Hello,

We build machining centres and surface grinders and need a roller linear guide block, the long square type without flanges, for our size 45 axes. Four blocks carry each slide. We expect to take 20,000 a year. This is a premium product: stiffness and life come first.

The rail is fixed. It is 45 mm wide and 38 mm high. Each flank has a groove with two flat, hardened raceways at 45°. The grooves are symmetrical about a line 23 mm above the rail's foot. They leave a waist 28 mm wide, and each is 9.65 mm high there. To ISO 12090-1, the block is 86 mm wide, with its top 70 mm above the rail's foot and 8 mm of air beneath it. Its reference side lies 20.5 mm from the rail's side, against a table shoulder 8 mm high. Six M10 screws enter from above by up to 15 mm, in two rows of three: 80 mm apart along the rail, and 30 mm from screw to screw across it. Over everything, the block may be 220 mm long and weigh 5 kg.

Each block needs a static rating of 200 kN and a dynamic rating of 100 kN to ISO 14728, equal downward, upward and sideways. There must be no play. Slides run at up to 100 m/min, between 0 and 70 °C.

Hot chips, coolant and grinding grit land on the rail, and none may reach the rollers. Whatever wears while keeping dirt out must be replaceable with hand tools, without opening the roller circuits. Our fitters also take blocks off the rail, and no roller may fall out then.

Our grease lines and nipples have G1/8 threads and come from whichever end is free. On some machines we can only reach the block from the side, or through the table from above. One connection must feed all the rollers.

Regards,
Purchasing, machine axes

**Design reasoning**

Heights are measured from the block's underside and widths from the rail's centreline.

**What the load asks of each roller**

1. The rail's flat raceways call for cylindrical rollers in four rows. Any pure load, down, up or sideways, falls on two rows at 45°. At 200 kN each of those rows presses with 200 / (2 × 0.707) = 141 kN.
2. The rollers run full complement, 5 mm in diameter and 8.8 mm long. A cage with 1 mm spacers would run more quietly, but leaves only 20 fully loaded rollers in a row instead of 24, and the contact stress rises to about 4,340 MPa. The static rating allows 4,000 MPa.
3. The body is 139.8 mm long. Each raceway is eased by 0.02 mm over its last 10 mm, so I count only the 119.8 mm between, or 24 rollers. Each takes 141,000 / 24 = 5,900 N. A roller has 3.4 mm of straight line and two crowns of 2 mm, which count half: 5.4 mm. The line load is 1,090 N/mm and the contact stress √(1,090 × 113,000 / (π × 2.5)) ≈ 3,960 MPa. An 8 mm roller with the same ends would reach about 4,300 MPa.
4. Rollers are sorted by size and fitted a few microns large. That removes the play and preloads the block.

**Bringing the rollers back inside 86 mm**

5. The rollers return through bores in the legs. Tubes outside the legs would be easier to make, but 11 mm of tube cuts the leg at its root from 18.8 to 7.8 mm. A side load of 200 kN, 13.5 mm below the root, would then bend it at about 1,900 MPa instead of 330.
6. A cylinder can only turn about an axis parallel to its own. Each half turn therefore lies in the plane of its row's line of force. The upper row returns through the lower bore and the lower row through the upper one, and the two turns cross at 90°.
7. They cross at different depths. Both have a mean radius of 9.75 mm; one is centred 0.7 mm inside the body's end and the other 6.2 mm outside it. This leaves 1.6 mm of plastic between them at the crossing and fits a cap 20 mm long.
8. Each circuit has a shallow turn at one end and a deep one at the other. If one row had both deep turns, its circuit would be 27.6 mm longer than its neighbour. As it is, all four hold 70 rollers with about 1.2 mm free, and both caps are alike.

**Guiding the rollers, on the rail and off it**

9. Return bores are 11.2 mm. A round hole can't keep a roller square, so each holds an acetal tube with a 5.3 × 9.05 mm passage. It is moulded as two open halves, which avoids a core 139 mm long.
10. Three retainers per leg guide the loaded rows with 0.1 mm of end play. Their lips leave an opening of 7.9 mm in front of an 8.8 mm roller. The centre and lower retainers slide into dovetails; the upper one fills the leg's round root. The body thus backs them all along.
11. Retainers are PBT with 30 % glass, which grows far less than acetal. Tubes are acetal and get 0.4 mm of room at each end. From 20 to 70 °C they outgrow the body by 145 × 50 × 0.000098 = 0.7 mm, against 0.8 mm in all.

**Keeping grit out and letting grease in**

12. From outside inward come a steel scraper 0.5 mm off the rail, a rubber end seal pressing 0.3 mm on it, and the cap. Bottom seals close the gaps along the rail's sides.
13. One set of long screws could hold the whole stack, but each seal change would then free the cap. Two M3 screws hold each cap, and two M4 screws and the port plug hold seal and scraper. Bottom seals pull out sideways into the channel once the block is off the rail.
14. Steel sleeves round the M3 and M4 screws take their force, so the acetal can't creep under it. The M3 sleeves also enter the body by 2.6 mm and locate the cap.
15. Each cap has an open G1/8 port. A 1.5 × 1.5 mm groove leads from it to both turns of both legs, and the body's end closes the groove. Side and top ports are moulded blind and pierced when needed.

**How each piece is made, and what that asks of it**

- Body, 20MnCr5: milled from flat bar, gun-drilled, carburised and ground. It keeps one section throughout, with holes made before hardening and threads left soft.
- Rollers, 100Cr6, 5.6 million a year: headed from wire, hardened, and ground with their crown.
- Caps, turn guides and tube halves, acetal: injection moulded. Turns open toward the body and hollows toward the outside, so both draw; slides form the closed ports.
- Retainers: injection moulded, each with one section between its ends.
- End and bottom seals, NBR: moulded onto steel carriers and flat-wire spines.
- Scrapers and carriers, DC01: stamped.
- Sleeves: cut from drawn tube and ground to length.
- Port plugs: cold headed, thread rolled.
- Bought: M3×25 ISO 4762 and M4×35 ISO 7380 screws, four of each.

**Order of assembly**

1. Lay a cap on its back. Put in the deep turns' rollers, the cross guides, the shallow turns' rollers and the inner guides. The guides are a press fit and hold the filling.
2. Set this cap on the body over two dowel sleeves. Fit the M3 screws and spacer sleeves.
3. Push in the eight tube halves, then slide in the six retainers.
4. Fill the loaded and return rows, 29 rollers each.
5. Fill and fit the second cap in the same way.
6. Push the bottom seals into their slots from the channel.
7. Add end seals, scrapers, M4 screws and plugs. Grease and run in.

**Check against the brief**

- Rail and table fit: met. Width 86, top 62 + 8 = 70, reference side 43 − 22.5 = 20.5 mm, M10 threads 17 mm deep.
- Length: met, 200 mm over the plug heads.
- Mass: met, 4.4 kg.
- Static rating 200 kN: not yet shown at the contacts. About 3,960 MPa in each direction is 1 % under the limit, with crowns counted half by guess. The pressure along the roller must be worked out, and the crowns reshaped if it is too high. The body's strength is to be tested, sideways above all. Upward and sideways the table joint sets a lower limit, given below.
- Dynamic rating 100 kN: estimated at 115 kN, to be tested.
- Stiffness: not worked out. The give of rollers, legs and table joint must be summed and set against a figure from the buyer.
- No play: to be gauged on each block.
- 100 m/min: to be tested. Rollers travel at half that speed, and one of 1.3 g presses on the turn with only 0.1 N.
- 0 to 70 °C: to be tested. Tubes and retainers have room to grow. The caps outgrow the body by 77.2 × 50 × 0.000098 = 0.4 mm between their dowel sleeves, and their legs must bend to take that up. The force on the sleeves is still to be calculated.
- Keeping dirt out: to be tested.
- Changing seals with the circuits closed: met, as the M3 screws stay in.
- Rollers held off the rail: met, with openings of 7.9 mm in the retainers and about 8.2 mm in the caps, for rollers 8.8 mm long.
- Grease: G1/8 at both ends, met. G1/8 at the side and top is missed: both ports work once pierced, but the side port must be tapped M8×1 and needs a reducer, and the top needs an adapter in the table. Neither is designed yet. An even feed to all four circuits is to be tested.
- Premium cost level: not costed.

**Weak spots still open**

- The webs beside the return bores have little margin sideways. At 200 kN I estimate 1,000 MPa in the hard case and 620 MPa in the core under it. Notches and fatigue must be added to that sum; if the webs fail, the body needs a steel with a stronger core, such as 18CrNiMo7-6.
- Only 1.0 mm of steel stands between the lower bore and the bottom seal's slot, and 0.8 mm beside the dowel seats, or 0.6 at their chamfered mouths. These walls must be kept from carburising, or they harden through and may crack.
- Under lift, the table joint gives way before the rollers do. Six M10 screws at 65 Nm clamp with about 6 × 32.5 = 195 kN, so a lift of 200 kN would open it. Class 12.9 screws at 83 Nm would clamp with about 249 kN, if the buyer's table takes them. Sideways, away from the shoulder, friction holds only about 0.12 × 195 = 23 kN; heavier loads need a clamping strip on the table, for which the buyer must confirm the room.

design.py (build123d, millimetres) builds the pieces and their assembly, and ends with product, the parts list, where each made piece names the folder of its shop programs. Its other words: bodies: what moves as one, the first standing still; joins: how the copies of a body hold; joints: a tree, each at 0 in the pose drawn; followers: pushed along until they touch; order: each copy with the way it comes from, and how far; show: about six seconds of the product at work; pushed: stays until it is moved on; part_of: the larger machine; yearly: how many are made in a year; spec: the ratings, loads, sizes and flows of such a product.

FILE: design.py
"""Roller linear guide block, square, long, size 45: four endless rows of rollers at 45 degrees."""
from itertools import pairwise
from math import radians, sqrt, tan

from build123d import *


DRAFT = 0.5
FIT = 0.1  # clearance a side of mouldings in their seats
GRIP = 0.03  # interference a side of the turn guides, which stay in a filled cap
ROOT2 = sqrt(2)

# Rail 45, which the block rides on; its foot lies 8 under the block
RAIL_W, RAIL_H, RAIL_FOOT = 45, 38, -8
RAIL_WAIST, RAIL_CHAMFER = 28, 1
RAIL_GAP, SCOOP_GAP = 0.5, 0.2  # plastics stand off the rail, less on its raceways

# Rollers picked some microns oversize set the preload; they are drawn at their nominal size
ROLLER_D, ROLLER_L, ROLLER_CHAMFER = 5, 8.8, 0.7
CROWN_L, CROWN_DROP = 2, 0.02  # takes the load off the rollers' edges when the legs spread
ROW_PLAY, END_PLAY, PLAY = 0.1, 0.25, 0.3  # a roller's end play under load and in the return, and its play across
CROSS_Y, CROSS_Z = 26.5, 15  # where the two circuits of a leg cross
TURN_R, DEEP, SHALLOW, TURN_FLAT = 9.75, 6.2, -0.7, 0.2  # the turns' radius, and their centres beyond the body's ends
ROW_ROLLERS, TURN_ROLLERS = 29, 6
SCOOP, SCOOP_T, SCOOP_ANGLE = 5.4, 0.6, 40  # the tip: beyond its turn's centre, thickness and wedge
MOUTH_W, MOUTH_H, FLARE_L, FLARE_ANGLE = 9.4, 5.7, 4, 4  # funnels at the ends of tubes and retainers
CONTACT_L, ROW_W = ROLLER_L - 2 * ROLLER_CHAMFER, ROLLER_L + ROW_PLAY
PASSAGE_W, PASSAGE_H = ROLLER_L + END_PLAY, ROLLER_D + PLAY
CORNER = (CONTACT_L + ROLLER_D) / 2 / ROOT2  # from a roller's centre to its chamfers
ROW_CORNER, PASSAGE_CORNER = CORNER + ROW_PLAY / 2, CORNER + END_PLAY / 2
RACE = TURN_R - ROLLER_D / 2  # from the crossing to the body's raceway
TURN_IN, TURN_OUT = TURN_R - PASSAGE_H / 2, TURN_R + PASSAGE_H / 2
NOSE = 8.1  # to the flat between the raceways

# Body: square block 45, long top
BODY_L, BODY_W, BODY_H, BODY_CHAMFER, END_CHAMFER = 139.8, 86, 62, 1.8, 0.3
STRIP_IN, STRIP_OUT, STRIP_DEPTH = 8.4, 21, 0.8
MOUNT_X, MOUNT_Y = 80, 30
M10 = dict(d=10, core=8.5, thread=17, depth=22, mouth=11)  # depths
M4 = dict(d=4, core=3.3, thread=11.5, depth=14, mouth=4.4)
M3 = dict(d=3, core=2.5, thread=10, depth=12, mouth=4.9)
DOWEL_D, DOWEL_DEPTH, DOWEL_PLAY = 4.5, 2.6, 0.04  # seats of the sleeves that locate each leg of a cap
DRILL_POINT = 140
CHANNEL_Y, CHANNEL_Z, ROOT_R, ROOT_Z = 24.2, 32, 5, 28.5  # the legs' round roots rise into the roof
KEY_W, KEY_FLANK, KEY_ANGLE, KEY_Z = 1.5, 1.1, 35, 4.8  # dovetails for the centre and lower retainers
REBATE_Y, REBATE_H = 28.5, 2.2  # for the bottom seal
SLOT_Y, SLOT_W = 30.5, 1.2  # holds the bottom seal's edge all along body and caps
DATUM_H, DATUM_STEP = 16, 0.3  # ground reference band on the far side
BORE_D = 11.2
EASES = [(10, 0.02), (1, 0.25)]  # length and depth of the crown and the lead-in at each end of a raceway

# Turn guides, return tubes and retainers
LUG_W, LUG_SPAN, LUG_H = 3, 11.4, 2.5
HOLLOW_L, HOLLOW_W, HOLLOW_H = 7.5, 4.4, 3.4
TUBE_D, TUBE_H, EAR_T, EAR_TIP, EAR_L = 11.05, 10.6, 1.2, 0.4, 2.4
TUBE_GAP, RETAINER_GAP = 0.4, 0.15
TONGUE_H = 0.8
TENON_T, TENON_W, TENON_L, TENON_POINT = 2.2, 7, 9, 0.7  # the centre retainer runs on into each cap
FOOT, HOOD_ANGLE = 9.2, 90 + KEY_ANGLE  # upper and lower retainers begin so far from the crossing
PIN_D, PIN_L, PIN_POINT, PIN_Y, PIN_Z = 1.6, 2.5, 0.5, 19, 32.4

# End cap
CAP_L, CAP_W, CAP_H, CAP_CHAMFER = 20, 84, 51, 1.8
WALL, FLOOR, RIB_T, RIB_Y = 2, 3.5, 1.5, 18
PAD_W, PAD_H = 22, 0.8
RING_D, RING_DEPTH, RING_X = 10.5, 1.2, 8.5  # top port: seat of an O-ring 7.5 x 1.5, under an adapter on the machine's table
PIERCE_D, PIERCE_DEPTH = 1.5, 1.6  # blind until pierced
SIDE_PORT_D, SIDE_PORT_Z = 8.5, 38.5
SIDE_CORE, SIDE_DEPTH, SIDE_BOSS = 7, 8, 13  # blind until pierced and tapped M8x1 for a nipple DIN 71412
FIELD_L, FIELD_H, FIELD_Z, FIELD_DEPTH = 8, 24, 19, 0.3
PORT_Z = 42
PORT_D, PORT_PITCH, PORT_DEPTH, PORT_BORE, PORT_BOSS = 9.73, 0.907, 13.6, 8.5, 15.5  # G1/8 port
PORT_NECK = 13  # carries the thread through the end seal, so that a nipple DIN 71412 reaches it
OILWAY_W, OILWAY_DEPTH, FORK_W, FORK_H = 1.5, 1.5, 6.2, 2.6
SIDE_WELL = dict(y=31.5, z=39, width=3, height=6, depth=14.5)  # a side port is pierced into it
TOP_WELL = dict(y=0, z=48.6, width=4, height=1.5, depth=9.5)  # the top port likewise
RELIEFS = [dict(y=37.5, z=39, width=5, height=8, depth=3.5), dict(y=CROSS_Y, z=4.6, width=3.5, height=2, depth=9)]
WELL_R = 0.6
LEG_SCREW_Y, NOTCH_W, NOTCH_DEPTH = 38.6, 6, 3.6
END_SCREW_Y, END_SCREW_Z, M4_CLEAR, SPACER_CLEAR, BOSS_D = 32, 31, 4.5, 6.3, 10
HOOK_Y, HOOK_Z, HOOK_L = 25.2, 0.2, 5  # under each end of the bottom seals

# Seals, scraper and plug
SEAL_T, SCRAPER_T, SEAL_INSET, CORNER_R = 3.6, 1.5, 0.2, 0.8
WIPER_T, WIPER_FOOT, WIPER_REACH, WIPER_TIP, WIPER_PRESS = 1.2, 0.8, 2, 0.3, 0.3
BEAD_W, BEAD_H = 0.6, 0.5
CARRIER_T, CARRIER_INSET, CARRIER_GAP, CARRIER_PORT = 0.8, 1, 3.2, 13.5
SPINE_L, SPINE_W, SPINE_T, SPINE_BARE = 179, 5.5, 0.5, 0.8
SKIRT_TIP, RIDGE_W, RIDGE_H, RIDGE_PRESS = 1, 0.9, 0.25, 0.2
PLUG_HEAD_D, PLUG_HEAD_H, PLUG_ROUND = 12, 5, 2.2
PLUG_L, PLUG_NECK, PLUG_CLEAR, PLUG_KEY, PLUG_SOCKET, PLUG_POINT = 14, 1.4, 10.2, 5, 3.5, 0.6  # G1/8 male

# Screws, and the steel sleeves that take their force off the caps
LEG_SCREW = dict(d=3, length=25, head_d=5.5, head_h=3, rounding=0.3, key=2.5)  # ISO 4762, length
END_SCREW = dict(d=4, length=35, head_d=7.6, head_h=2.2, rounding=1.8, key=2.5)  # ISO 7380
DOWEL_SLEEVE = dict(d=DOWEL_D - DOWEL_PLAY, bore=3.2, length=DOWEL_DEPTH + CAP_L - NOTCH_DEPTH)
SPACER_SLEEVE = dict(d=6, bore=4.4, length=CAP_L + SEAL_T)

END, END_STACK = BODY_L / 2, CAP_L + SEAL_T + SCRAPER_T
PORT_MOUTH, PORT_FLOOR = CAP_L + SEAL_T, CAP_L + SEAL_T - PORT_DEPTH
PORT_THREAD = {"male": False, "d": PORT_D, "pitch": PORT_PITCH, "from": [0, PORT_Z, PORT_MOUTH], "to": [0, PORT_Z, PORT_FLOOR]}
NOSE_Y, ROOT_Y, LEDGE_H = CROSS_Y - NOSE, CHANNEL_Y - ROOT_R, REBATE_H - SLOT_W
KEY_PLAY = FIT * tan(radians(KEY_ANGLE))  # a side, of a tongue in its dovetail
WIPER_ROOT = WIPER_REACH - WIPER_PRESS  # from the rail
SPINE_AT = Pos(SLOT_Y - FIT - SPINE_W / 2, REBATE_H - SPINE_T / 2)
MOUNT_HOLES = [(x, y) for x in (-MOUNT_X / 2, MOUNT_X / 2) for y in (-MOUNT_Y, 0, MOUNT_Y)]
LEG_SCREWS = [(side * LEG_SCREW_Y, CROSS_Z) for side in (1, -1)]
END_SCREWS = [(side * END_SCREW_Y, END_SCREW_Z) for side in (1, -1)]
BORES = [(side * (CROSS_Y + TURN_R / ROOT2), CROSS_Z + up * TURN_R / ROOT2) for side in (1, -1) for up in (1, -1)]

# Sections are drawn with x across the rail, y up and z along it.
SIDES = [Rot(0, 0, angle) * Plane.YZ.location for angle in (0, 180)]
ENDS = [side * Pos(0, 0, END) for side in SIDES]
LEGS = [Location((CROSS_Y, CROSS_Z), -45), Location((-CROSS_Y, CROSS_Z), 135)]
UPPER_ROW, LOWER_ROW = (LEGS[0] * Rot(0, 0, angle) * Pos(-TURN_R, 0) for angle in (0, 90))
# All four circuits are alike: x runs from raceway to return bore, and the shallow turn lies at +z.
FLIPS = [side * Pos(0, CROSS_Z) * Rot(0, 0, angle) * Pos(0, -CROSS_Z) for side in SIDES for angle in (0, 180)]
CIRCUITS = [flip * LEGS[0] for flip in FLIPS]


def mirrored(half):
    return half + [(-x, y) for x, y in reversed(half)]


def slope(y, distance):
    """Height over the crossing, at y, of a plane that lies parallel to the upper raceway."""
    return y - CROSS_Y + distance * ROOT2


def rail_section(gap, race_gap=None):
    race = RACE + ROLLER_D - (race_gap or gap)
    side, waist, top = RAIL_W / 2 + gap, RAIL_WAIST / 2 + gap, RAIL_FOOT + RAIL_H + gap
    corner = RAIL_CHAMFER + gap * (2 - ROOT2)
    with BuildSketch() as section:
        Polygon(*mirrored([(side, RAIL_FOOT), (side, CROSS_Z - slope(side, race)), (waist, CROSS_Z - slope(waist, race)),
                           (waist, CROSS_Z + slope(waist, race)), (side, CROSS_Z + slope(side, race)),
                           (side, top - corner), (side - corner, top)]), align=None)
    return section.sketch


def end_outline(inset):
    with BuildSketch() as outline:
        with Locations((0, CAP_H / 2)):
            Rectangle(CAP_W - 2 * inset, CAP_H - 2 * inset)
        chamfer(outline.vertices().group_by(Axis.Y)[-1], CAP_CHAMFER)
    return outline.sketch


def body_outline():
    half, relief, band = BODY_W / 2, BODY_W / 2 - DATUM_STEP, BODY_H - DATUM_H
    with BuildSketch() as outline:
        Polygon((-half, 0), (relief, 0), (relief, band), (half, band), (half, BODY_H), (-half, BODY_H), align=None)
        levels = outline.vertices().group_by(Axis.Y)
        chamfer(levels[0] + levels[-1], BODY_CHAMFER)
    return outline.sketch


def rebate_section():
    with BuildSketch() as section:
        Polygon(*mirrored([(REBATE_Y, 0), (REBATE_Y, LEDGE_H), (SLOT_Y, LEDGE_H), (SLOT_Y, REBATE_H)]), align=None)
    return section.sketch


def channel_section():
    """The room for the rail: each leg has a nose with a raceway above and below."""
    rebate, flat, root = rebate_section(), slope(NOSE_Y, RACE), slope(CHANNEL_Y, RACE)
    with BuildSketch() as dovetail:  # two slits that cross
        with Locations(Location((0, KEY_W / 2), KEY_ANGLE)):
            Rectangle(2 * KEY_FLANK, SLOT_W, align=(Align.CENTER, Align.MAX))
        mirror(about=Plane.XZ)
    with BuildSketch() as section:
        Polygon((0, 0), (CHANNEL_Y, 0), (CHANNEL_Y, CROSS_Z - root), (NOSE_Y, CROSS_Z - flat), (NOSE_Y, CROSS_Z + flat),
                (CHANNEL_Y, CROSS_Z + root), (CHANNEL_Y, ROOT_Z), (ROOT_Y, CHANNEL_Z), (0, CHANNEL_Z), align=None)
        with Locations((ROOT_Y, ROOT_Z)):
            Circle(ROOT_R)
        with Locations((NOSE_Y, CROSS_Z), (CHANNEL_Y, KEY_Z)):
            add(dovetail.sketch)
        mirror(about=Plane.YZ)
        add(rebate)
    return section.sketch


def tapped_hole(d, core, thread, depth, mouth):
    tip = depth + core / 2 / tan(radians(DRILL_POINT / 2))
    with BuildPart() as hole:
        with BuildSketch(Plane.XZ):
            Polygon((0, 0), (0, -tip), (core / 2, -depth), (core / 2, -thread), (d / 2, -thread),
                    (d / 2, (d - mouth) / 2), (mouth / 2, 0), align=None)
        revolve(axis=Axis.Z)
    return hole.part


def make_body():
    outline, channel = body_outline(), channel_section()
    m10, m4, m3 = tapped_hole(**M10), tapped_hole(**M4), tapped_hole(**M3)
    with BuildPart() as ease:
        with BuildSketch(Plane.XZ):
            for length, depth in EASES:
                Polygon((-RACE, END - length), (depth - RACE, END), (-RACE, END), align=None)
            mirror(about=Plane.XZ)
        extrude(amount=ROLLER_L / 2, both=True)
        split(bisect_by=Plane((0, 0, 0), z_dir=(-1, -1, 0)).offset(CROSS_Y - CHANNEL_Y))
    with BuildPart() as body:
        extrude(Plane.YZ * outline, amount=END, both=True)
        chamfer(body.edges().filter_by(Axis.X, reverse=True), END_CHAMFER)
        with BuildSketch(Plane.YZ):
            add(channel)
            with Locations(*BORES):
                Circle(BORE_D / 2)
            with Locations((0, BODY_H)), GridLocations(STRIP_IN + STRIP_OUT, 0, 2, 1):
                Trapezoid(STRIP_OUT - STRIP_IN, STRIP_DEPTH, 45, rotation=180, align=(Align.CENTER, Align.MIN))
        extrude(amount=END, both=True, mode=Mode.SUBTRACT)
        with Locations(*CIRCUITS):
            add(ease.part, mode=Mode.SUBTRACT)
        with Locations((0, 0, BODY_H)), Locations(*MOUNT_HOLES):
            add(m10, mode=Mode.SUBTRACT)
        for hole, places in ((m4, END_SCREWS), (m3, LEG_SCREWS)):
            with Locations(*ENDS), Locations(*places):
                add(hole, mode=Mode.SUBTRACT)
        with Locations(*ENDS), Locations(*LEG_SCREWS):
            Hole(DOWEL_D / 2, DOWEL_DEPTH)
    return body.part


def make_roller():
    radius, end, edge = ROLLER_D / 2, ROLLER_L / 2, CONTACT_L / 2
    with BuildPart() as roller:
        with BuildSketch(Plane.XZ):
            with BuildLine():
                middle = Line((radius, 0), (radius, edge - CROWN_L))
                crown = TangentArc(middle @ 1, (radius - CROWN_DROP, edge + CROWN_DROP), tangent=(0, 1))
                Polyline(crown @ 1, (radius - ROLLER_CHAMFER, end), (0, end), (0, 0), middle @ 0)
            make_face()
            mirror(about=Plane.XZ)
        revolve(axis=Axis.Z)
    return roller.part


def turn(centre, grow, width, corner=0):
    """What lies within a turn's centre line, grown by so much, and so wide at its apex; the shallow turn spans x, the deep one y."""
    radius = TURN_R + grow
    with BuildPart() as arch:
        with BuildSketch(Plane.XZ) as side:
            with Locations((0, SHALLOW)):
                Trapezoid(2 * radius, centre - SHALLOW + radius, 90 - DRAFT, align=(Align.CENTER, Align.MIN))
            fillet(side.vertices().group_by(Axis.Y)[-1], radius - TURN_FLAT)
        extrude(amount=width / 2, both=True)
        if corner:
            chamfer(arch.faces().filter_by(Plane.XZ).edges() - arch.faces().sort_by(Axis.Z)[0].edges(), corner)
        draft(arch.faces().filter_by(Plane.XZ), Plane.XY.offset(centre + radius), DRAFT)
        split(bisect_by=Plane.XY)
    return arch.part.rotate(Axis.Z, 90 if centre == DEEP else 0)


def turn_passage(centre):
    """Its bevelled corners carry the retainers' lips on round the turn: they lift each roller off the rail by its chamfers."""
    return turn(centre, PASSAGE_H / 2, PASSAGE_W, (PASSAGE_W + PASSAGE_H) / 2 - PASSAGE_CORNER * ROOT2)


def straight_passage(width, corner, end):
    """The rollers' way along the body, with a funnel at each end."""
    with BuildPart() as passage:
        with BuildSketch(Plane.XY.offset(end)) as mouth:
            Rectangle(MOUTH_H, MOUTH_W)
        extrude(amount=FLARE_L)
        extrude(mouth.sketch, amount=-FLARE_L, taper=FLARE_ANGLE)
        mirror(about=Plane.XY)
        Box(PASSAGE_H, width, BODY_L)
        Box(2 * corner, 2 * corner, 2 * BODY_L, rotation=(0, 0, 45), mode=Mode.INTERSECT)
    return passage.part


def saddle(grow):
    """The cross guide's outside: the deep turn runs over its back, and the cap grips its sides and shoulders."""
    back = turn(DEEP, grow - PASSAGE_H / 2, 2 * (TURN_IN - ROLLER_CHAMFER + grow))
    with BuildPart() as block:
        add(back)
        with BuildSketch():
            RegularPolygon(NOSE + grow, 4, major_radius=False)
        extrude(amount=CAP_L, taper=DRAFT, mode=Mode.INTERSECT)
    return block.part


def make_cross_guide():
    outside, tunnel = saddle(0), turn_passage(SHALLOW)
    with BuildPart() as guide:
        add(outside)
        add(tunnel, mode=Mode.SUBTRACT)
        Box(LUG_W - 2 * GRIP, LUG_SPAN, 2 * LUG_H, mode=Mode.SUBTRACT)
    return guide.part


def make_inner_guide():
    back = turn(SHALLOW, -PASSAGE_H / 2, PASSAGE_W)
    with BuildPart() as guide:
        add(back)
        with BuildSketch():
            Rectangle(LUG_W, LUG_SPAN)
        extrude(amount=LUG_H)
        with BuildSketch():
            SlotOverall(HOLLOW_L, HOLLOW_W)
        extrude(amount=HOLLOW_H, taper=DRAFT, mode=Mode.SUBTRACT)
    return guide.part


def make_tube_half():
    end, radius = END - TUBE_GAP, TUBE_H / 2
    passage = straight_passage(PASSAGE_W, PASSAGE_CORNER, end)
    with BuildPart() as half:
        with BuildSketch(Plane.XZ):  # pointed ears key the tube in the caps; the flat back keeps the gate's scar off the bore
            Polygon((0, 0), (radius, 0), (radius, end), (EAR_T, end), (EAR_T, END + EAR_L / 2), (EAR_TIP, END + EAR_L),
                    (0, END + EAR_L), align=None)
            mirror(about=Plane.XZ)
        extrude(amount=BORE_D, both=True)
        Cylinder(TUBE_D / 2, 2 * BODY_L, mode=Mode.INTERSECT)
        add(passage, mode=Mode.SUBTRACT)
    return half.part


def tongue():
    """Slides into a dovetail of the body; each is drawn against the flanks that the rollers push it to."""
    neck = KEY_W / 2 - KEY_PLAY
    with BuildSketch() as section:
        Polygon((0, 0), (TONGUE_H, 0), (TONGUE_H, neck + TONGUE_H * tan(radians(KEY_ANGLE))), (0, neck), align=None)
        mirror(about=Plane.XZ)
    return section.sketch


def retainer_strip(section, *rows):
    """A strip that clears the rail; for each row it has a wall that keeps the rollers square and a lip that keeps them in."""
    end = END - RETAINER_GAP
    rail, passage = rail_section(RAIL_GAP, SCOOP_GAP), straight_passage(ROW_W, ROW_CORNER, end)
    with BuildPart() as strip:
        with BuildSketch():
            add(section)
            add(rail, mode=Mode.SUBTRACT)
        extrude(amount=end, both=True)
        with Locations(*rows):
            add(passage, mode=Mode.SUBTRACT)
    return strip.part


def tenon_section(grow):
    with BuildSketch() as section:
        with Locations((RAIL_WAIST / 2 + RAIL_GAP, CROSS_Z)):
            Trapezoid(TENON_W + 2 * ROOT2 * grow, TENON_T + grow, 45, rotation=-90, align=(Align.CENTER, Align.MIN))
    return section.sketch


def make_centre_retainer():
    key, tenon = tongue(), tenon_section(0)
    with BuildSketch() as section, Locations((NOSE_Y - FIT, CROSS_Z)):
        Rectangle(ROLLER_D, TURN_R * ROOT2, align=(Align.MAX, Align.CENTER))
        add(key)
    strip = retainer_strip(section.sketch, UPPER_ROW, LOWER_ROW)
    with BuildPart() as retainer:
        extrude(tenon, amount=END + TENON_L, both=True)
        chamfer(retainer.edges().filter_by(Plane.XY) - retainer.faces().sort_by(Axis.X)[0].edges(), TENON_POINT)
        add(strip)
    return retainer.part


def make_lower_retainer():
    key = tongue()
    with BuildSketch() as section:
        with Locations((CHANNEL_Y, REBATE_H + FIT)):
            Rectangle(ROLLER_D, CROSS_Z - FOOT - REBATE_H - FIT, align=(Align.MAX, Align.MIN))
        with Locations((CHANNEL_Y, KEY_Z - KEY_PLAY)):
            add(key)
    return retainer_strip(section.sketch, LOWER_ROW)


def make_upper_retainer():
    with BuildSketch() as section:  # its back fills the leg's root, into which the rollers push it
        with BuildLine():
            back = CenterArc((ROOT_Y, ROOT_Z), ROOT_R, 0, HOOD_ANGLE)
            Polyline(back @ 1, (ROOT_Y, ROOT_Z), (ROOT_Y, CROSS_Z + FOOT), (CHANNEL_Y, CROSS_Z + FOOT), back @ 0)
        make_face()
    strip = retainer_strip(section.sketch, UPPER_ROW)
    with BuildPart() as retainer:
        with Locations((PIN_Y, PIN_Z)):
            Cylinder(PIN_D / 2, BODY_L + 2 * PIN_L)
        chamfer(retainer.edges().filter_by(GeomType.CIRCLE), PIN_POINT)
        add(strip)
    return retainer.part


def turn_pocket():
    """The room in one leg of the cap: both turns, and the seats of guides and tubes."""
    turns, seat = [turn_passage(centre) for centre in (SHALLOW, DEEP)], saddle(-GRIP)
    tip = SCOOP_GAP + SCOOP_T - RACE - ROLLER_D
    with BuildPart() as pocket:
        add([*turns, seat])
        for plane, centre in ((Plane.XZ, SHALLOW), (Plane.YZ, DEEP)):  # between the lips, the tips stand back from the rollers' way
            with BuildSketch(plane), Locations((0, centre)):
                Polygon((-TURN_OUT, 0), (tip + WALL * tan(radians(SCOOP_ANGLE)), SCOOP + WALL), (tip, SCOOP), (-TURN_OUT, SCOOP), align=None)
            extrude(amount=CONTACT_L / 2, both=True)
        with BuildSketch(), PolarLocations(TURN_R, 2, angular_range=180):  # the tubes' ears
            Rectangle(2 * EAR_T + FIT, BORE_D)
        extrude(amount=EAR_L + TUBE_GAP, taper=DRAFT)
    return pocket.part


def cap_section(inset):
    outline, rail = end_outline(inset), rail_section(RAIL_GAP + inset, SCOOP_GAP + inset)
    with BuildSketch() as section:
        add(outline)
        add(rail, mode=Mode.SUBTRACT)
    return section.sketch


def cap_coring():
    """The hollows behind the end seal, which leave walls round turns, ports and screws."""
    section = cap_section(WALL) - Rectangle(2 * (SLOT_Y + RIB_T), 2 * (REBATE_H + RIB_T))
    shells = [turn(centre, PASSAGE_H / 2 + WALL, PASSAGE_W + 2 * WALL) for centre in (SHALLOW, DEEP)] + [saddle(RIB_T)]
    ribs = [(0, PORT_Z, RIB_T, CAP_H / 2, CAP_L), (RIB_Y, PORT_Z, RIB_T, CAP_H / 2, CAP_L),
            (0, CAP_H, RING_D, 4 * WALL, CAP_L),  # under the top port
            (CROSS_Y, 0, 2 * (SLOT_Y + RIB_T - CROSS_Y), CROSS_Z, DEEP + TURN_IN),  # under the cross guides
            (0, CROSS_Z + NOSE, 2 * CHANNEL_Y, 2 * NOSE, SHALLOW + TURN_OUT),  # behind the shallow turns' tips
            (0, CROSS_Z, 2 * (NOSE_Y + RIB_T), TENON_W, DEEP + TURN_IN),  # over the tenons
            (CAP_W / 2, CROSS_Z, CAP_W - 2 * LEG_SCREW_Y, NOTCH_W + 2 * RIB_T, CAP_L),  # beside the leg screws
            (CAP_W / 2, SIDE_PORT_Z, CAP_W - 2 * (CROSS_Y + WALL), SIDE_BOSS, (CAP_L + SIDE_BOSS) / 2)]  # round the side ports
    with BuildPart() as coring:
        extrude(Plane.XY.offset(FLOOR) * section, amount=CAP_L - FLOOR)
        draft(coring.faces().filter_by(Plane.XY, reverse=True), Plane.XY.offset(CAP_L), -DRAFT)
        with Locations(*LEGS):
            for shell in shells:
                add(shell, mode=Mode.SUBTRACT)
        for places, d in (([(0, PORT_Z)], PORT_BOSS), (LEG_SCREWS, NOTCH_W + 2 * RIB_T)):
            with BuildSketch(), Locations(*places):
                Circle(d / 2)
            extrude(amount=CAP_L, taper=DRAFT, mode=Mode.SUBTRACT)
        for x, z, width, height, length in ribs:
            with BuildSketch(), Locations((x, z), (-x, z)):
                Rectangle(width, height)
            extrude(amount=length, taper=DRAFT, mode=Mode.SUBTRACT)
    return coring.part


def cap_blank():
    section, rebate = cap_section(0), rebate_section()
    with BuildPart() as blank:
        with BuildSketch():
            add(section)
            with Locations((0, CAP_H)):
                Trapezoid(PAD_W, PAD_H, 45, align=(Align.CENTER, Align.MIN))
        extrude(amount=CAP_L)
        draft(blank.faces().filter_by(Plane.XY, reverse=True), Plane.XY, DRAFT)
        extrude(Plane.XY.offset(CAP_L / 2) * rebate, amount=CAP_L, both=True, taper=-DRAFT, mode=Mode.SUBTRACT)
    return blank.part


def make_end_cap():
    blank, coring, pocket, tenon = cap_blank(), cap_coring(), turn_pocket(), tenon_section(2 * FIT)
    sides = [Plane((s * CAP_W / 2, 0, CAP_L / 2), x_dir=(0, 1, 0), z_dir=(s, 0, 0)) for s in (1, -1)]
    with BuildPart() as cap:
        add(blank)
        add(coring, mode=Mode.SUBTRACT)
        with BuildSketch(), Locations(*END_SCREWS):  # the bosses centre the end seal
            Circle(BOSS_D / 2)
        extrude(amount=CAP_L + SEAL_T, taper=DRAFT)
        with BuildSketch(Plane.XY.offset(CAP_L)), Locations((0, PORT_Z)):  # plug or nipple clamps the scraper on this neck
            Circle(PORT_NECK / 2)
        extrude(amount=SEAL_T, taper=DRAFT)
        with Locations(*LEGS):
            add(pocket, mode=Mode.SUBTRACT)
        seat = extrude(tenon, amount=TENON_L + 2 * RETAINER_GAP, taper=DRAFT, mode=Mode.SUBTRACT)  # centre retainers
        mirror(seat, about=Plane.YZ, mode=Mode.SUBTRACT)
        with Locations((PIN_Y, PIN_Z), (-PIN_Y, PIN_Z)):  # upper retainers
            Hole(PIN_D / 2 + FIT, PIN_L + RETAINER_GAP)
        with BuildSketch(Plane.XY.offset(CAP_L - HOOK_L)):  # hooks under the bottom seals
            with Locations((HOOK_Y, HOOK_Z)):
                Rectangle(REBATE_Y + FIT - HOOK_Y, LEDGE_H - HOOK_Z, align=Align.MIN)
            mirror(about=Plane.YZ)
        extrude(amount=HOOK_L, dir=(0, 0, 1))
        for places, d in ((END_SCREWS, SPACER_CLEAR), (LEG_SCREWS, DOWEL_D)):
            with BuildSketch(Plane.XY.offset(CAP_L / 2)), Locations(*places):
                Circle(d / 2)
            extrude(amount=CAP_L, both=True, taper=-DRAFT, mode=Mode.SUBTRACT)
        with BuildSketch(Plane.XY.offset(CAP_L)):  # the leg screws' heads, open to the sides
            with Locations((0, CROSS_Z)), GridLocations(CAP_W, 0, 2, 1):
                SlotCenterToCenter(CAP_W - 2 * LEG_SCREW_Y, NOTCH_W)
        extrude(amount=-NOTCH_DEPTH, mode=Mode.SUBTRACT)
        with Locations((0, PORT_Z, PORT_MOUTH)):
            Hole(PORT_D / 2, PORT_DEPTH)
        with BuildSketch(), Locations((0, PORT_Z)):
            Circle(PORT_BORE / 2)
        extrude(amount=PORT_FLOOR, taper=DRAFT, mode=Mode.SUBTRACT)
        with BuildSketch():  # oilway: from the port down each leg, where it forks into both turns
            with Locations((0, PORT_Z)):
                Rectangle(2 * CROSS_Y + OILWAY_W, OILWAY_W)
                Rectangle(OILWAY_W, TOP_WELL["z"] - PORT_Z, align=(Align.CENTER, Align.MIN))
            with Locations((CROSS_Y, CROSS_Z + NOSE)):
                Rectangle(OILWAY_W, PORT_Z - CROSS_Z - NOSE, align=(Align.CENTER, Align.MIN))
                Rectangle(FORK_W, FORK_H)
            with Locations((CROSS_Y, SIDE_WELL["z"])):
                Rectangle(SIDE_WELL["y"] - CROSS_Y, OILWAY_W, align=(Align.MIN, Align.CENTER))
            mirror(about=Plane.YZ)
        extrude(amount=OILWAY_DEPTH, dir=(0, 0, 1), mode=Mode.SUBTRACT)
        for well in (SIDE_WELL, TOP_WELL, *RELIEFS):
            with BuildSketch(), Locations((well["y"], well["z"]), (-well["y"], well["z"])):
                RectangleRounded(well["width"], well["height"], WELL_R)
            extrude(amount=well["depth"], taper=DRAFT, mode=Mode.SUBTRACT)
        with Locations(*sides):
            with Locations((SIDE_PORT_Z, 0)):
                CounterSinkHole(SIDE_CORE / 2, SIDE_PORT_D / 2, SIDE_DEPTH, 90)
            with Locations((FIELD_Z, 0)):
                Box(FIELD_H, FIELD_L, 2 * FIELD_DEPTH, mode=Mode.SUBTRACT)
        with Locations(Plane((0, CAP_H + PAD_H, RING_X), z_dir=(0, 1, 0))):
            CounterBoreHole(PIERCE_D / 2, RING_D / 2, RING_DEPTH, PIERCE_DEPTH)
    return cap.part


def make_sleeve(d, bore, length):
    with BuildPart() as sleeve:
        Cylinder(d / 2, length, align=(Align.CENTER, Align.CENTER, Align.MIN))
        Hole(bore / 2)
    return sleeve.part


def plate_section(inset, gap, screw_hole, port_hole):
    outline, rail = end_outline(inset), rail_section(gap)
    with BuildSketch() as section:
        add(outline)
        add(rail, mode=Mode.SUBTRACT)
        fillet(section.vertices(), CORNER_R)
        with Locations(*END_SCREWS):
            Circle(screw_hole / 2, mode=Mode.SUBTRACT)
        with Locations((0, PORT_Z)):
            Circle(port_hole / 2, mode=Mode.SUBTRACT)
    return section.sketch


def make_scraper():
    section = plate_section(SEAL_INSET, RAIL_GAP, M4_CLEAR, PLUG_CLEAR)
    with BuildPart() as scraper:
        extrude(section, amount=SCRAPER_T)
    return scraper.part


def make_seal_carrier():
    section = plate_section(CARRIER_INSET, CARRIER_GAP, BOSS_D, CARRIER_PORT)
    with BuildPart() as carrier:
        extrude(section, amount=CARRIER_T)
    return carrier.part


def wiper_face(gap):
    section, foot = rail_section(gap), Plane.XY.offset(WIPER_FOOT)
    with BuildPart() as wedge:
        extrude(foot * section, amount=WIPER_REACH + WIPER_TIP)
        draft(wedge.faces().filter_by(Plane.XY, reverse=True), foot, 45)
    return wedge.part


def make_end_seal():
    outline, carrier = end_outline(SEAL_INSET), make_seal_carrier()
    back, front = wiper_face(WIPER_ROOT + WIPER_T), wiper_face(WIPER_ROOT)
    bead, opening, edge = (rail_section(gap) for gap in (WIPER_ROOT + BEAD_W, WIPER_ROOT, -WIPER_PRESS))
    with BuildPart() as seal:
        extrude(outline, amount=SEAL_T)
        extrude(bead, amount=-BEAD_H)  # squeezed on the cap's wall round the rail
        extrude(opening, amount=SEAL_T, both=True, mode=Mode.SUBTRACT)
        add(back)  # the lip leans outward and presses on the rail
        add(front, mode=Mode.SUBTRACT)
        extrude(edge, amount=SEAL_T, mode=Mode.SUBTRACT)
        extrude(outline, amount=SEAL_T, both=True, mode=Mode.INTERSECT)
        with Locations(*END_SCREWS):
            Hole(BOSS_D / 2)
        with Locations((0, PORT_Z)):
            Hole(CARRIER_PORT / 2)
        add(carrier, mode=Mode.SUBTRACT)
    return seal.part


def make_seal_spine():
    with BuildPart() as spine:
        Box(SPINE_W, SPINE_T, SPINE_L)
    return spine.part


def make_bottom_seal():
    spine, tip, root, end = make_seal_spine(), RAIL_W / 2 - WIPER_PRESS, RAIL_W / 2 + WIPER_ROOT, END + CAP_L
    back, skin = SLOT_Y - FIT - SPINE_BARE, LEDGE_H - RIDGE_PRESS + RIDGE_H
    with BuildPart() as seal:
        with BuildSketch():  # the lip presses on the rail, and so the heel on the rebate's wall
            Polygon((tip, 0), (tip + SKIRT_TIP, 0), (root, WIPER_REACH - SKIRT_TIP), (root, 0), (REBATE_Y, 0), (REBATE_Y, skin),
                    (back, skin), (back, REBATE_H), (root, REBATE_H), (tip, REBATE_H - WIPER_REACH), align=None)
            with Locations((REBATE_Y + FIT, skin)):  # squeezed on the slot's ledge, the ridge seals and clamps the spine to the roof
                Trapezoid(RIDGE_W, RIDGE_H, 45, rotation=180, align=(Align.MAX, Align.MIN))
        extrude(amount=end + SEAL_T, both=True)
        with BuildSketch(Plane.XZ):  # the lip is mitred to the end seals' lips
            Polygon((tip, 0), (back, 0), (back, end), (root, end), (root, end + WIPER_FOOT), (tip, end + WIPER_FOOT + WIPER_REACH), align=None)
            mirror(about=Plane.XZ)
        extrude(amount=REBATE_H, both=True, mode=Mode.INTERSECT)
        with Locations(*[(HOOK_Y, 0, way * end) for way in (1, -1)]):  # notches for the caps' hooks
            Box(REBATE_Y - HOOK_Y, skin, 2 * (HOOK_L + TUBE_GAP), align=(Align.MIN, Align.MIN, Align.CENTER), mode=Mode.SUBTRACT)
        with Locations(SPINE_AT):
            add(spine, mode=Mode.SUBTRACT)
    return seal.part


def make_plug():
    with BuildPart() as plug:
        Cylinder(PLUG_HEAD_D / 2, PLUG_HEAD_H, align=(Align.CENTER, Align.CENTER, Align.MIN))
        fillet(plug.edges().sort_by(Axis.Z)[-1], PLUG_ROUND)
        Cylinder(PORT_D / 2, PLUG_L, align=(Align.CENTER, Align.CENTER, Align.MAX))
        chamfer(plug.edges().sort_by(Axis.Z)[0], PLUG_POINT)
        with BuildSketch(Plane.XY.offset(PLUG_HEAD_H)):
            RegularPolygon(PLUG_KEY / 2, 6, major_radius=False)
        extrude(amount=-PLUG_SOCKET, mode=Mode.SUBTRACT)
    return plug.part


def make_screw(d, length, head_d, head_h, rounding, key):
    with BuildPart() as screw:
        Cylinder(head_d / 2, head_h, align=(Align.CENTER, Align.CENTER, Align.MIN))
        fillet(screw.edges().sort_by(Axis.Z)[-1], rounding)
        Cylinder(d / 2, length, align=(Align.CENTER, Align.CENTER, Align.MAX))
        with BuildSketch(Plane.XY.offset(head_h)):
            RegularPolygon(key / 2, 6, major_radius=False)
        extrude(amount=-head_h / 2, mode=Mode.SUBTRACT)
    return screw.part


ROW_SLACK = BODY_L + DEEP + SHALLOW - ROW_ROLLERS * ROLLER_D
# The stretches of a circuit: name, rollers, step from roller to roller (mm, or degrees on a radius), radius
STRETCHES = [("loaded row", ROW_ROLLERS, ROLLER_D, 0), ("turn out", TURN_ROLLERS, 180 / TURN_ROLLERS, TURN_R),
             ("return row", ROW_ROLLERS, ROLLER_D, 0), ("turn in", TURN_ROLLERS, 180 / TURN_ROLLERS, TURN_R)]


def lay_rollers():
    """Walks round each circuit the way it runs: each roller's place, each stretch's rollers, and its joint."""
    places, trains, joints = {}, {}, []
    for number, circuit in enumerate(CIRCUITS, 1):
        at = circuit * (Pos(-TURN_R, 0, -END - DEEP) if number <= 2 else Pos(-TURN_R, 0, END + SHALLOW) * Rot(180, 0, 0))
        for stretch, count, step, radius in STRETCHES:
            if not radius:
                at = at * Pos(0, 0, ROW_SLACK)
            name, hub = f"{stretch} {number}", Plane(at * Pos(radius, 0, 0))
            joints.append({"name": name, "type": "hinge" if radius else "slide", "on": "block", "moves": name,
                           "at": hub.origin, "axis": hub.y_dir if radius else hub.z_dir, "range": [0, step]})
            trains[name] = [f"Roller-{len(places) + k + 1}" for k in range(count)]
            for copy in trains[name]:
                places[copy] = at * Rot(90, 0, 0)
                at = at * (Pos(radius, 0, 0) * Rot(0, step, 0) * Pos(-radius, 0, 0) if radius else Pos(0, 0, step))
    return places, trains, joints


ROLLERS, TRAINS, JOINTS = lay_rollers()

if __name__ == "__main__":
    body, roller, cap, tube_half = make_body(), make_roller(), make_end_cap(), make_tube_half()
    cross_guide, inner_guide = make_cross_guide(), make_inner_guide()
    centre_retainer, lower_retainer, upper_retainer = make_centre_retainer(), make_lower_retainer(), make_upper_retainer()
    dowel_sleeve, spacer_sleeve = make_sleeve(**DOWEL_SLEEVE), make_sleeve(**SPACER_SLEEVE)
    end_seal, carrier, scraper, plug = make_end_seal(), make_seal_carrier(), make_scraper(), make_plug()
    bottom_seal, spine = make_bottom_seal(), make_seal_spine()
    leg_screw, end_screw = make_screw(**LEG_SCREW), make_screw(**END_SCREW)
    assembly = Compound(children=[
        Location() * body,  # Body-1
        *[place * roller for place in ROLLERS.values()],  # Roller
        *[circuit * Pos(TURN_R, 0) * Rot(0, 0, angle) * tube_half for circuit in CIRCUITS for angle in (0, 180)],  # Tube half
        *[circuit * Pos(0, 0, END) * inner_guide for circuit in CIRCUITS],  # Inner guide
        *[circuit * Pos(0, 0, END) * cross_guide for circuit in CIRCUITS],  # Cross guide
        *[side * centre_retainer for side in SIDES],  # Centre retainer
        *[side * lower_retainer for side in SIDES],  # Lower retainer
        *[side * upper_retainer for side in SIDES],  # Upper retainer
        *[end * cap for end in ENDS],  # End cap
        *[end * Pos(*at, -DOWEL_DEPTH) * dowel_sleeve for end in ENDS for at in LEG_SCREWS],  # Dowel sleeve
        *[end * Pos(*at) * spacer_sleeve for end in ENDS for at in END_SCREWS],  # Spacer sleeve
        *[end * Pos(*at, CAP_L - NOTCH_DEPTH) * leg_screw for end in ENDS for at in LEG_SCREWS],  # Leg screw
        *[side * bottom_seal for side in SIDES],  # Bottom seal
        *[side * SPINE_AT * spine for side in SIDES],  # Seal spine
        *[end * Pos(0, 0, CAP_L) * carrier for end in ENDS],  # Seal carrier
        *[end * Pos(0, 0, CAP_L) * end_seal for end in ENDS],  # End seal
        *[end * Pos(0, 0, CAP_L + SEAL_T) * scraper for end in ENDS],  # Scraper
        *[end * Pos(*at, END_STACK) * end_screw for end in ENDS for at in END_SCREWS],  # End screw
        *[end * Pos(0, PORT_Z, END_STACK) * plug for end in ENDS],  # Port plug
    ])


def put(copies, way, travel):
    return [{"put": [copy], "from": [way, 0, 0], "travel": travel} for copy in copies]


def filled_cap(number, way, stretch, deep, shallow):
    """A cap is filled lying on its back, the deepest rollers first, in grease; two dowel sleeves then lead it onto the body."""
    def rollers(circuits):
        copies = [copy for n in circuits for copy in TRAINS[f"{stretch} {n}"]]
        return put(sorted(copies, key=lambda copy: -way * ROLLERS[copy].position.X), -way, 30)
    legs = 2 * number - 1, 2 * number
    return [{"group": f"cap {number}", "steps": [
        {"put": [f"End cap-{number}"]}, *rollers(deep), *put(numbered("Cross guide", *shallow), -way, 30),
        *rollers(shallow), *put(numbered("Inner guide", *shallow), -way, 30)]},
        *put([*numbered("Dowel sleeve", *legs), f"@cap {number}", *numbered("Leg screw", *legs), *numbered("Spacer sleeve", *legs)], way, 40)]


def numbered(name, *numbers):
    return [f"{name}-{n}" for n in numbers]


product = {
    "name": "Roller linear guide block, square, long, size 45",
    "yearly": 20000,
    "part_of": "machine tool axis on a size 45 roller rail",
    "pieces": {
        "Body": {"folder": "body", "material": "case-hardening steel 20MnCr5", "finish": "ground steel"},
        "Roller": {"folder": "roller", "material": "bearing steel 100Cr6", "finish": "ground steel"},
        "Tube half": {"folder": "tube_half", "material": "acetal (POM)", "finish": "black plastic"},
        "Inner guide": {"folder": "inner_guide", "material": "acetal (POM)", "finish": "black plastic"},
        "Cross guide": {"folder": "cross_guide", "material": "acetal (POM)", "finish": "black plastic"},
        "Centre retainer": {"folder": "centre_retainer", "material": "PBT-GF30", "finish": "white plastic"},
        "Lower retainer": {"folder": "lower_retainer", "material": "PBT-GF30", "finish": "black plastic"},
        "Upper retainer": {"folder": "upper_retainer", "material": "PBT-GF30", "finish": "black plastic"},
        "Dowel sleeve": {"folder": "dowel_sleeve", "material": "structural steel S355", "finish": "blackened steel"},
        "Spacer sleeve": {"folder": "spacer_sleeve", "material": "structural steel S355", "finish": "blackened steel"},
        "End cap": {"folder": "end_cap", "material": "acetal (POM)", "finish": "#2fa24c plastic", "threads": [PORT_THREAD]},
        "Bottom seal": {"folder": "bottom_seal", "material": "rubber NBR", "finish": "#e62b30 rubber"},
        "Seal spine": {"folder": "seal_spine", "material": "steel DC01", "finish": "phosphated steel"},
        "Seal carrier": {"folder": "seal_carrier", "material": "steel DC01", "finish": "phosphated steel"},
        "End seal": {"folder": "end_seal", "material": "rubber NBR", "finish": "#e62b30 rubber"},
        "Scraper": {"folder": "scraper", "material": "steel DC01", "finish": "blackened steel"},
        "Port plug": {"folder": "port_plug", "material": "cold-heading steel C10C", "finish": "blackened steel",
                      "threads": [{"male": True, "d": PORT_D, "pitch": PORT_PITCH, "from": [0, 0, -PLUG_NECK], "to": [0, 0, -PLUG_L]}]},
        "Leg screw": {"bought": "ISO4762 M3x25", "finish": "blackened steel"},
        "End screw": {"bought": "ISO7380 M4x35", "finish": "blackened steel"},
    },
    "bodies": {"block": ["Body-1"], **TRAINS},
    "joins": [[f"{rubber}-{n}", f"{steel}-{n}", "overmould"] for n in (1, 2)
              for rubber, steel in (("End seal", "Seal carrier"), ("Bottom seal", "Seal spine"))]
    + [[f"Inner guide-{n}", f"Cross guide-{n}", "press"] for n in (1, 2, 3, 4)]
    + [[f"Cross guide-{n}", f"End cap-{(n + 1) // 2}", "press"] for n in (1, 2, 3, 4)],
    # The block runs the whole length of the machine's rail, and its rollers go round without end, either way.
    "joints": JOINTS,
    "followers": [{"joint": name, "between": [TRAINS[name][0], TRAINS[behind][-1]], "pushed": True}
                  for behind, name in pairwise(TRAINS) if not name.startswith("loaded")],
    # The bottom seals are pushed into their slots from the channel, and come out so with the caps on.
    "order": [
        {"put": ["Body-1"]}, *filled_cap(1, 1, "turn out", (3, 4), (1, 2)), *put(numbered("Tube half", *range(1, 9)), -1, 150),
        *put([f"{place} retainer-{n}" for place in ("Centre", "Lower", "Upper") for n in (1, 2)], -1, 170),
        *put(sorted((copy for name in TRAINS if "row" in name for copy in TRAINS[name]),
                    key=lambda copy: -ROLLERS[copy].position.X), -1, 170),
        *filled_cap(2, -1, "turn in", (1, 2), (3, 4)),
        *[step for n, way in ((1, -1), (2, 1)) for step in (
            {"group": f"bottom seal {n}", "steps": [{"put": [f"Seal spine-{n}"]},
                                                    {"put": [f"Bottom seal-{n}"], "from": [0, 0, -1], "travel": 5}]},
            {"put": [f"@bottom seal {n}"], "path": [[0, 8 * way, 0], [0, 0, -10]]})],
        *[step for n, way in ((1, 1), (2, -1)) for step in (
            {"group": f"end seal {n}", "steps": [{"put": [f"Seal carrier-{n}"]}, *put([f"End seal-{n}"], way, 5)]},
            *put([f"@end seal {n}", f"Scraper-{n}", *numbered("End screw", 2 * n - 1, 2 * n), f"Port plug-{n}"], way, 45))],
    ],
    "show": [{"move": {f"loaded row {n}": ROLLER_D for n in (1, 2, 3, 4)}, "seconds": 6, "steady": True}],
    "spec": {"size": [BODY_L + 2 * (END_STACK + PLUG_HEAD_H), BODY_W, BODY_H],
             "grams": 4375,
             "loads": [{"on": "Body-1", "newtons": 230900, "way": [0, 0, -1]}],
             "flows": [{"of": "grease", "bar": 2, "in": [way * (END + OILWAY_DEPTH), 0, PORT_Z], "bore": 1,
                        "out": [way * (END + OILWAY_DEPTH / 2), side * CROSS_Y, CROSS_Z + NOSE + FORK_H / 4]}
                       for way in (1, -1) for side in (1, -1)],
             "mates": [["Body-1", "square block 45"], ["Body-1", "square block 45 long top"],
                       ["End cap-1", "G1/8 port"], ["End cap-2", "G1/8 port"]]},
}
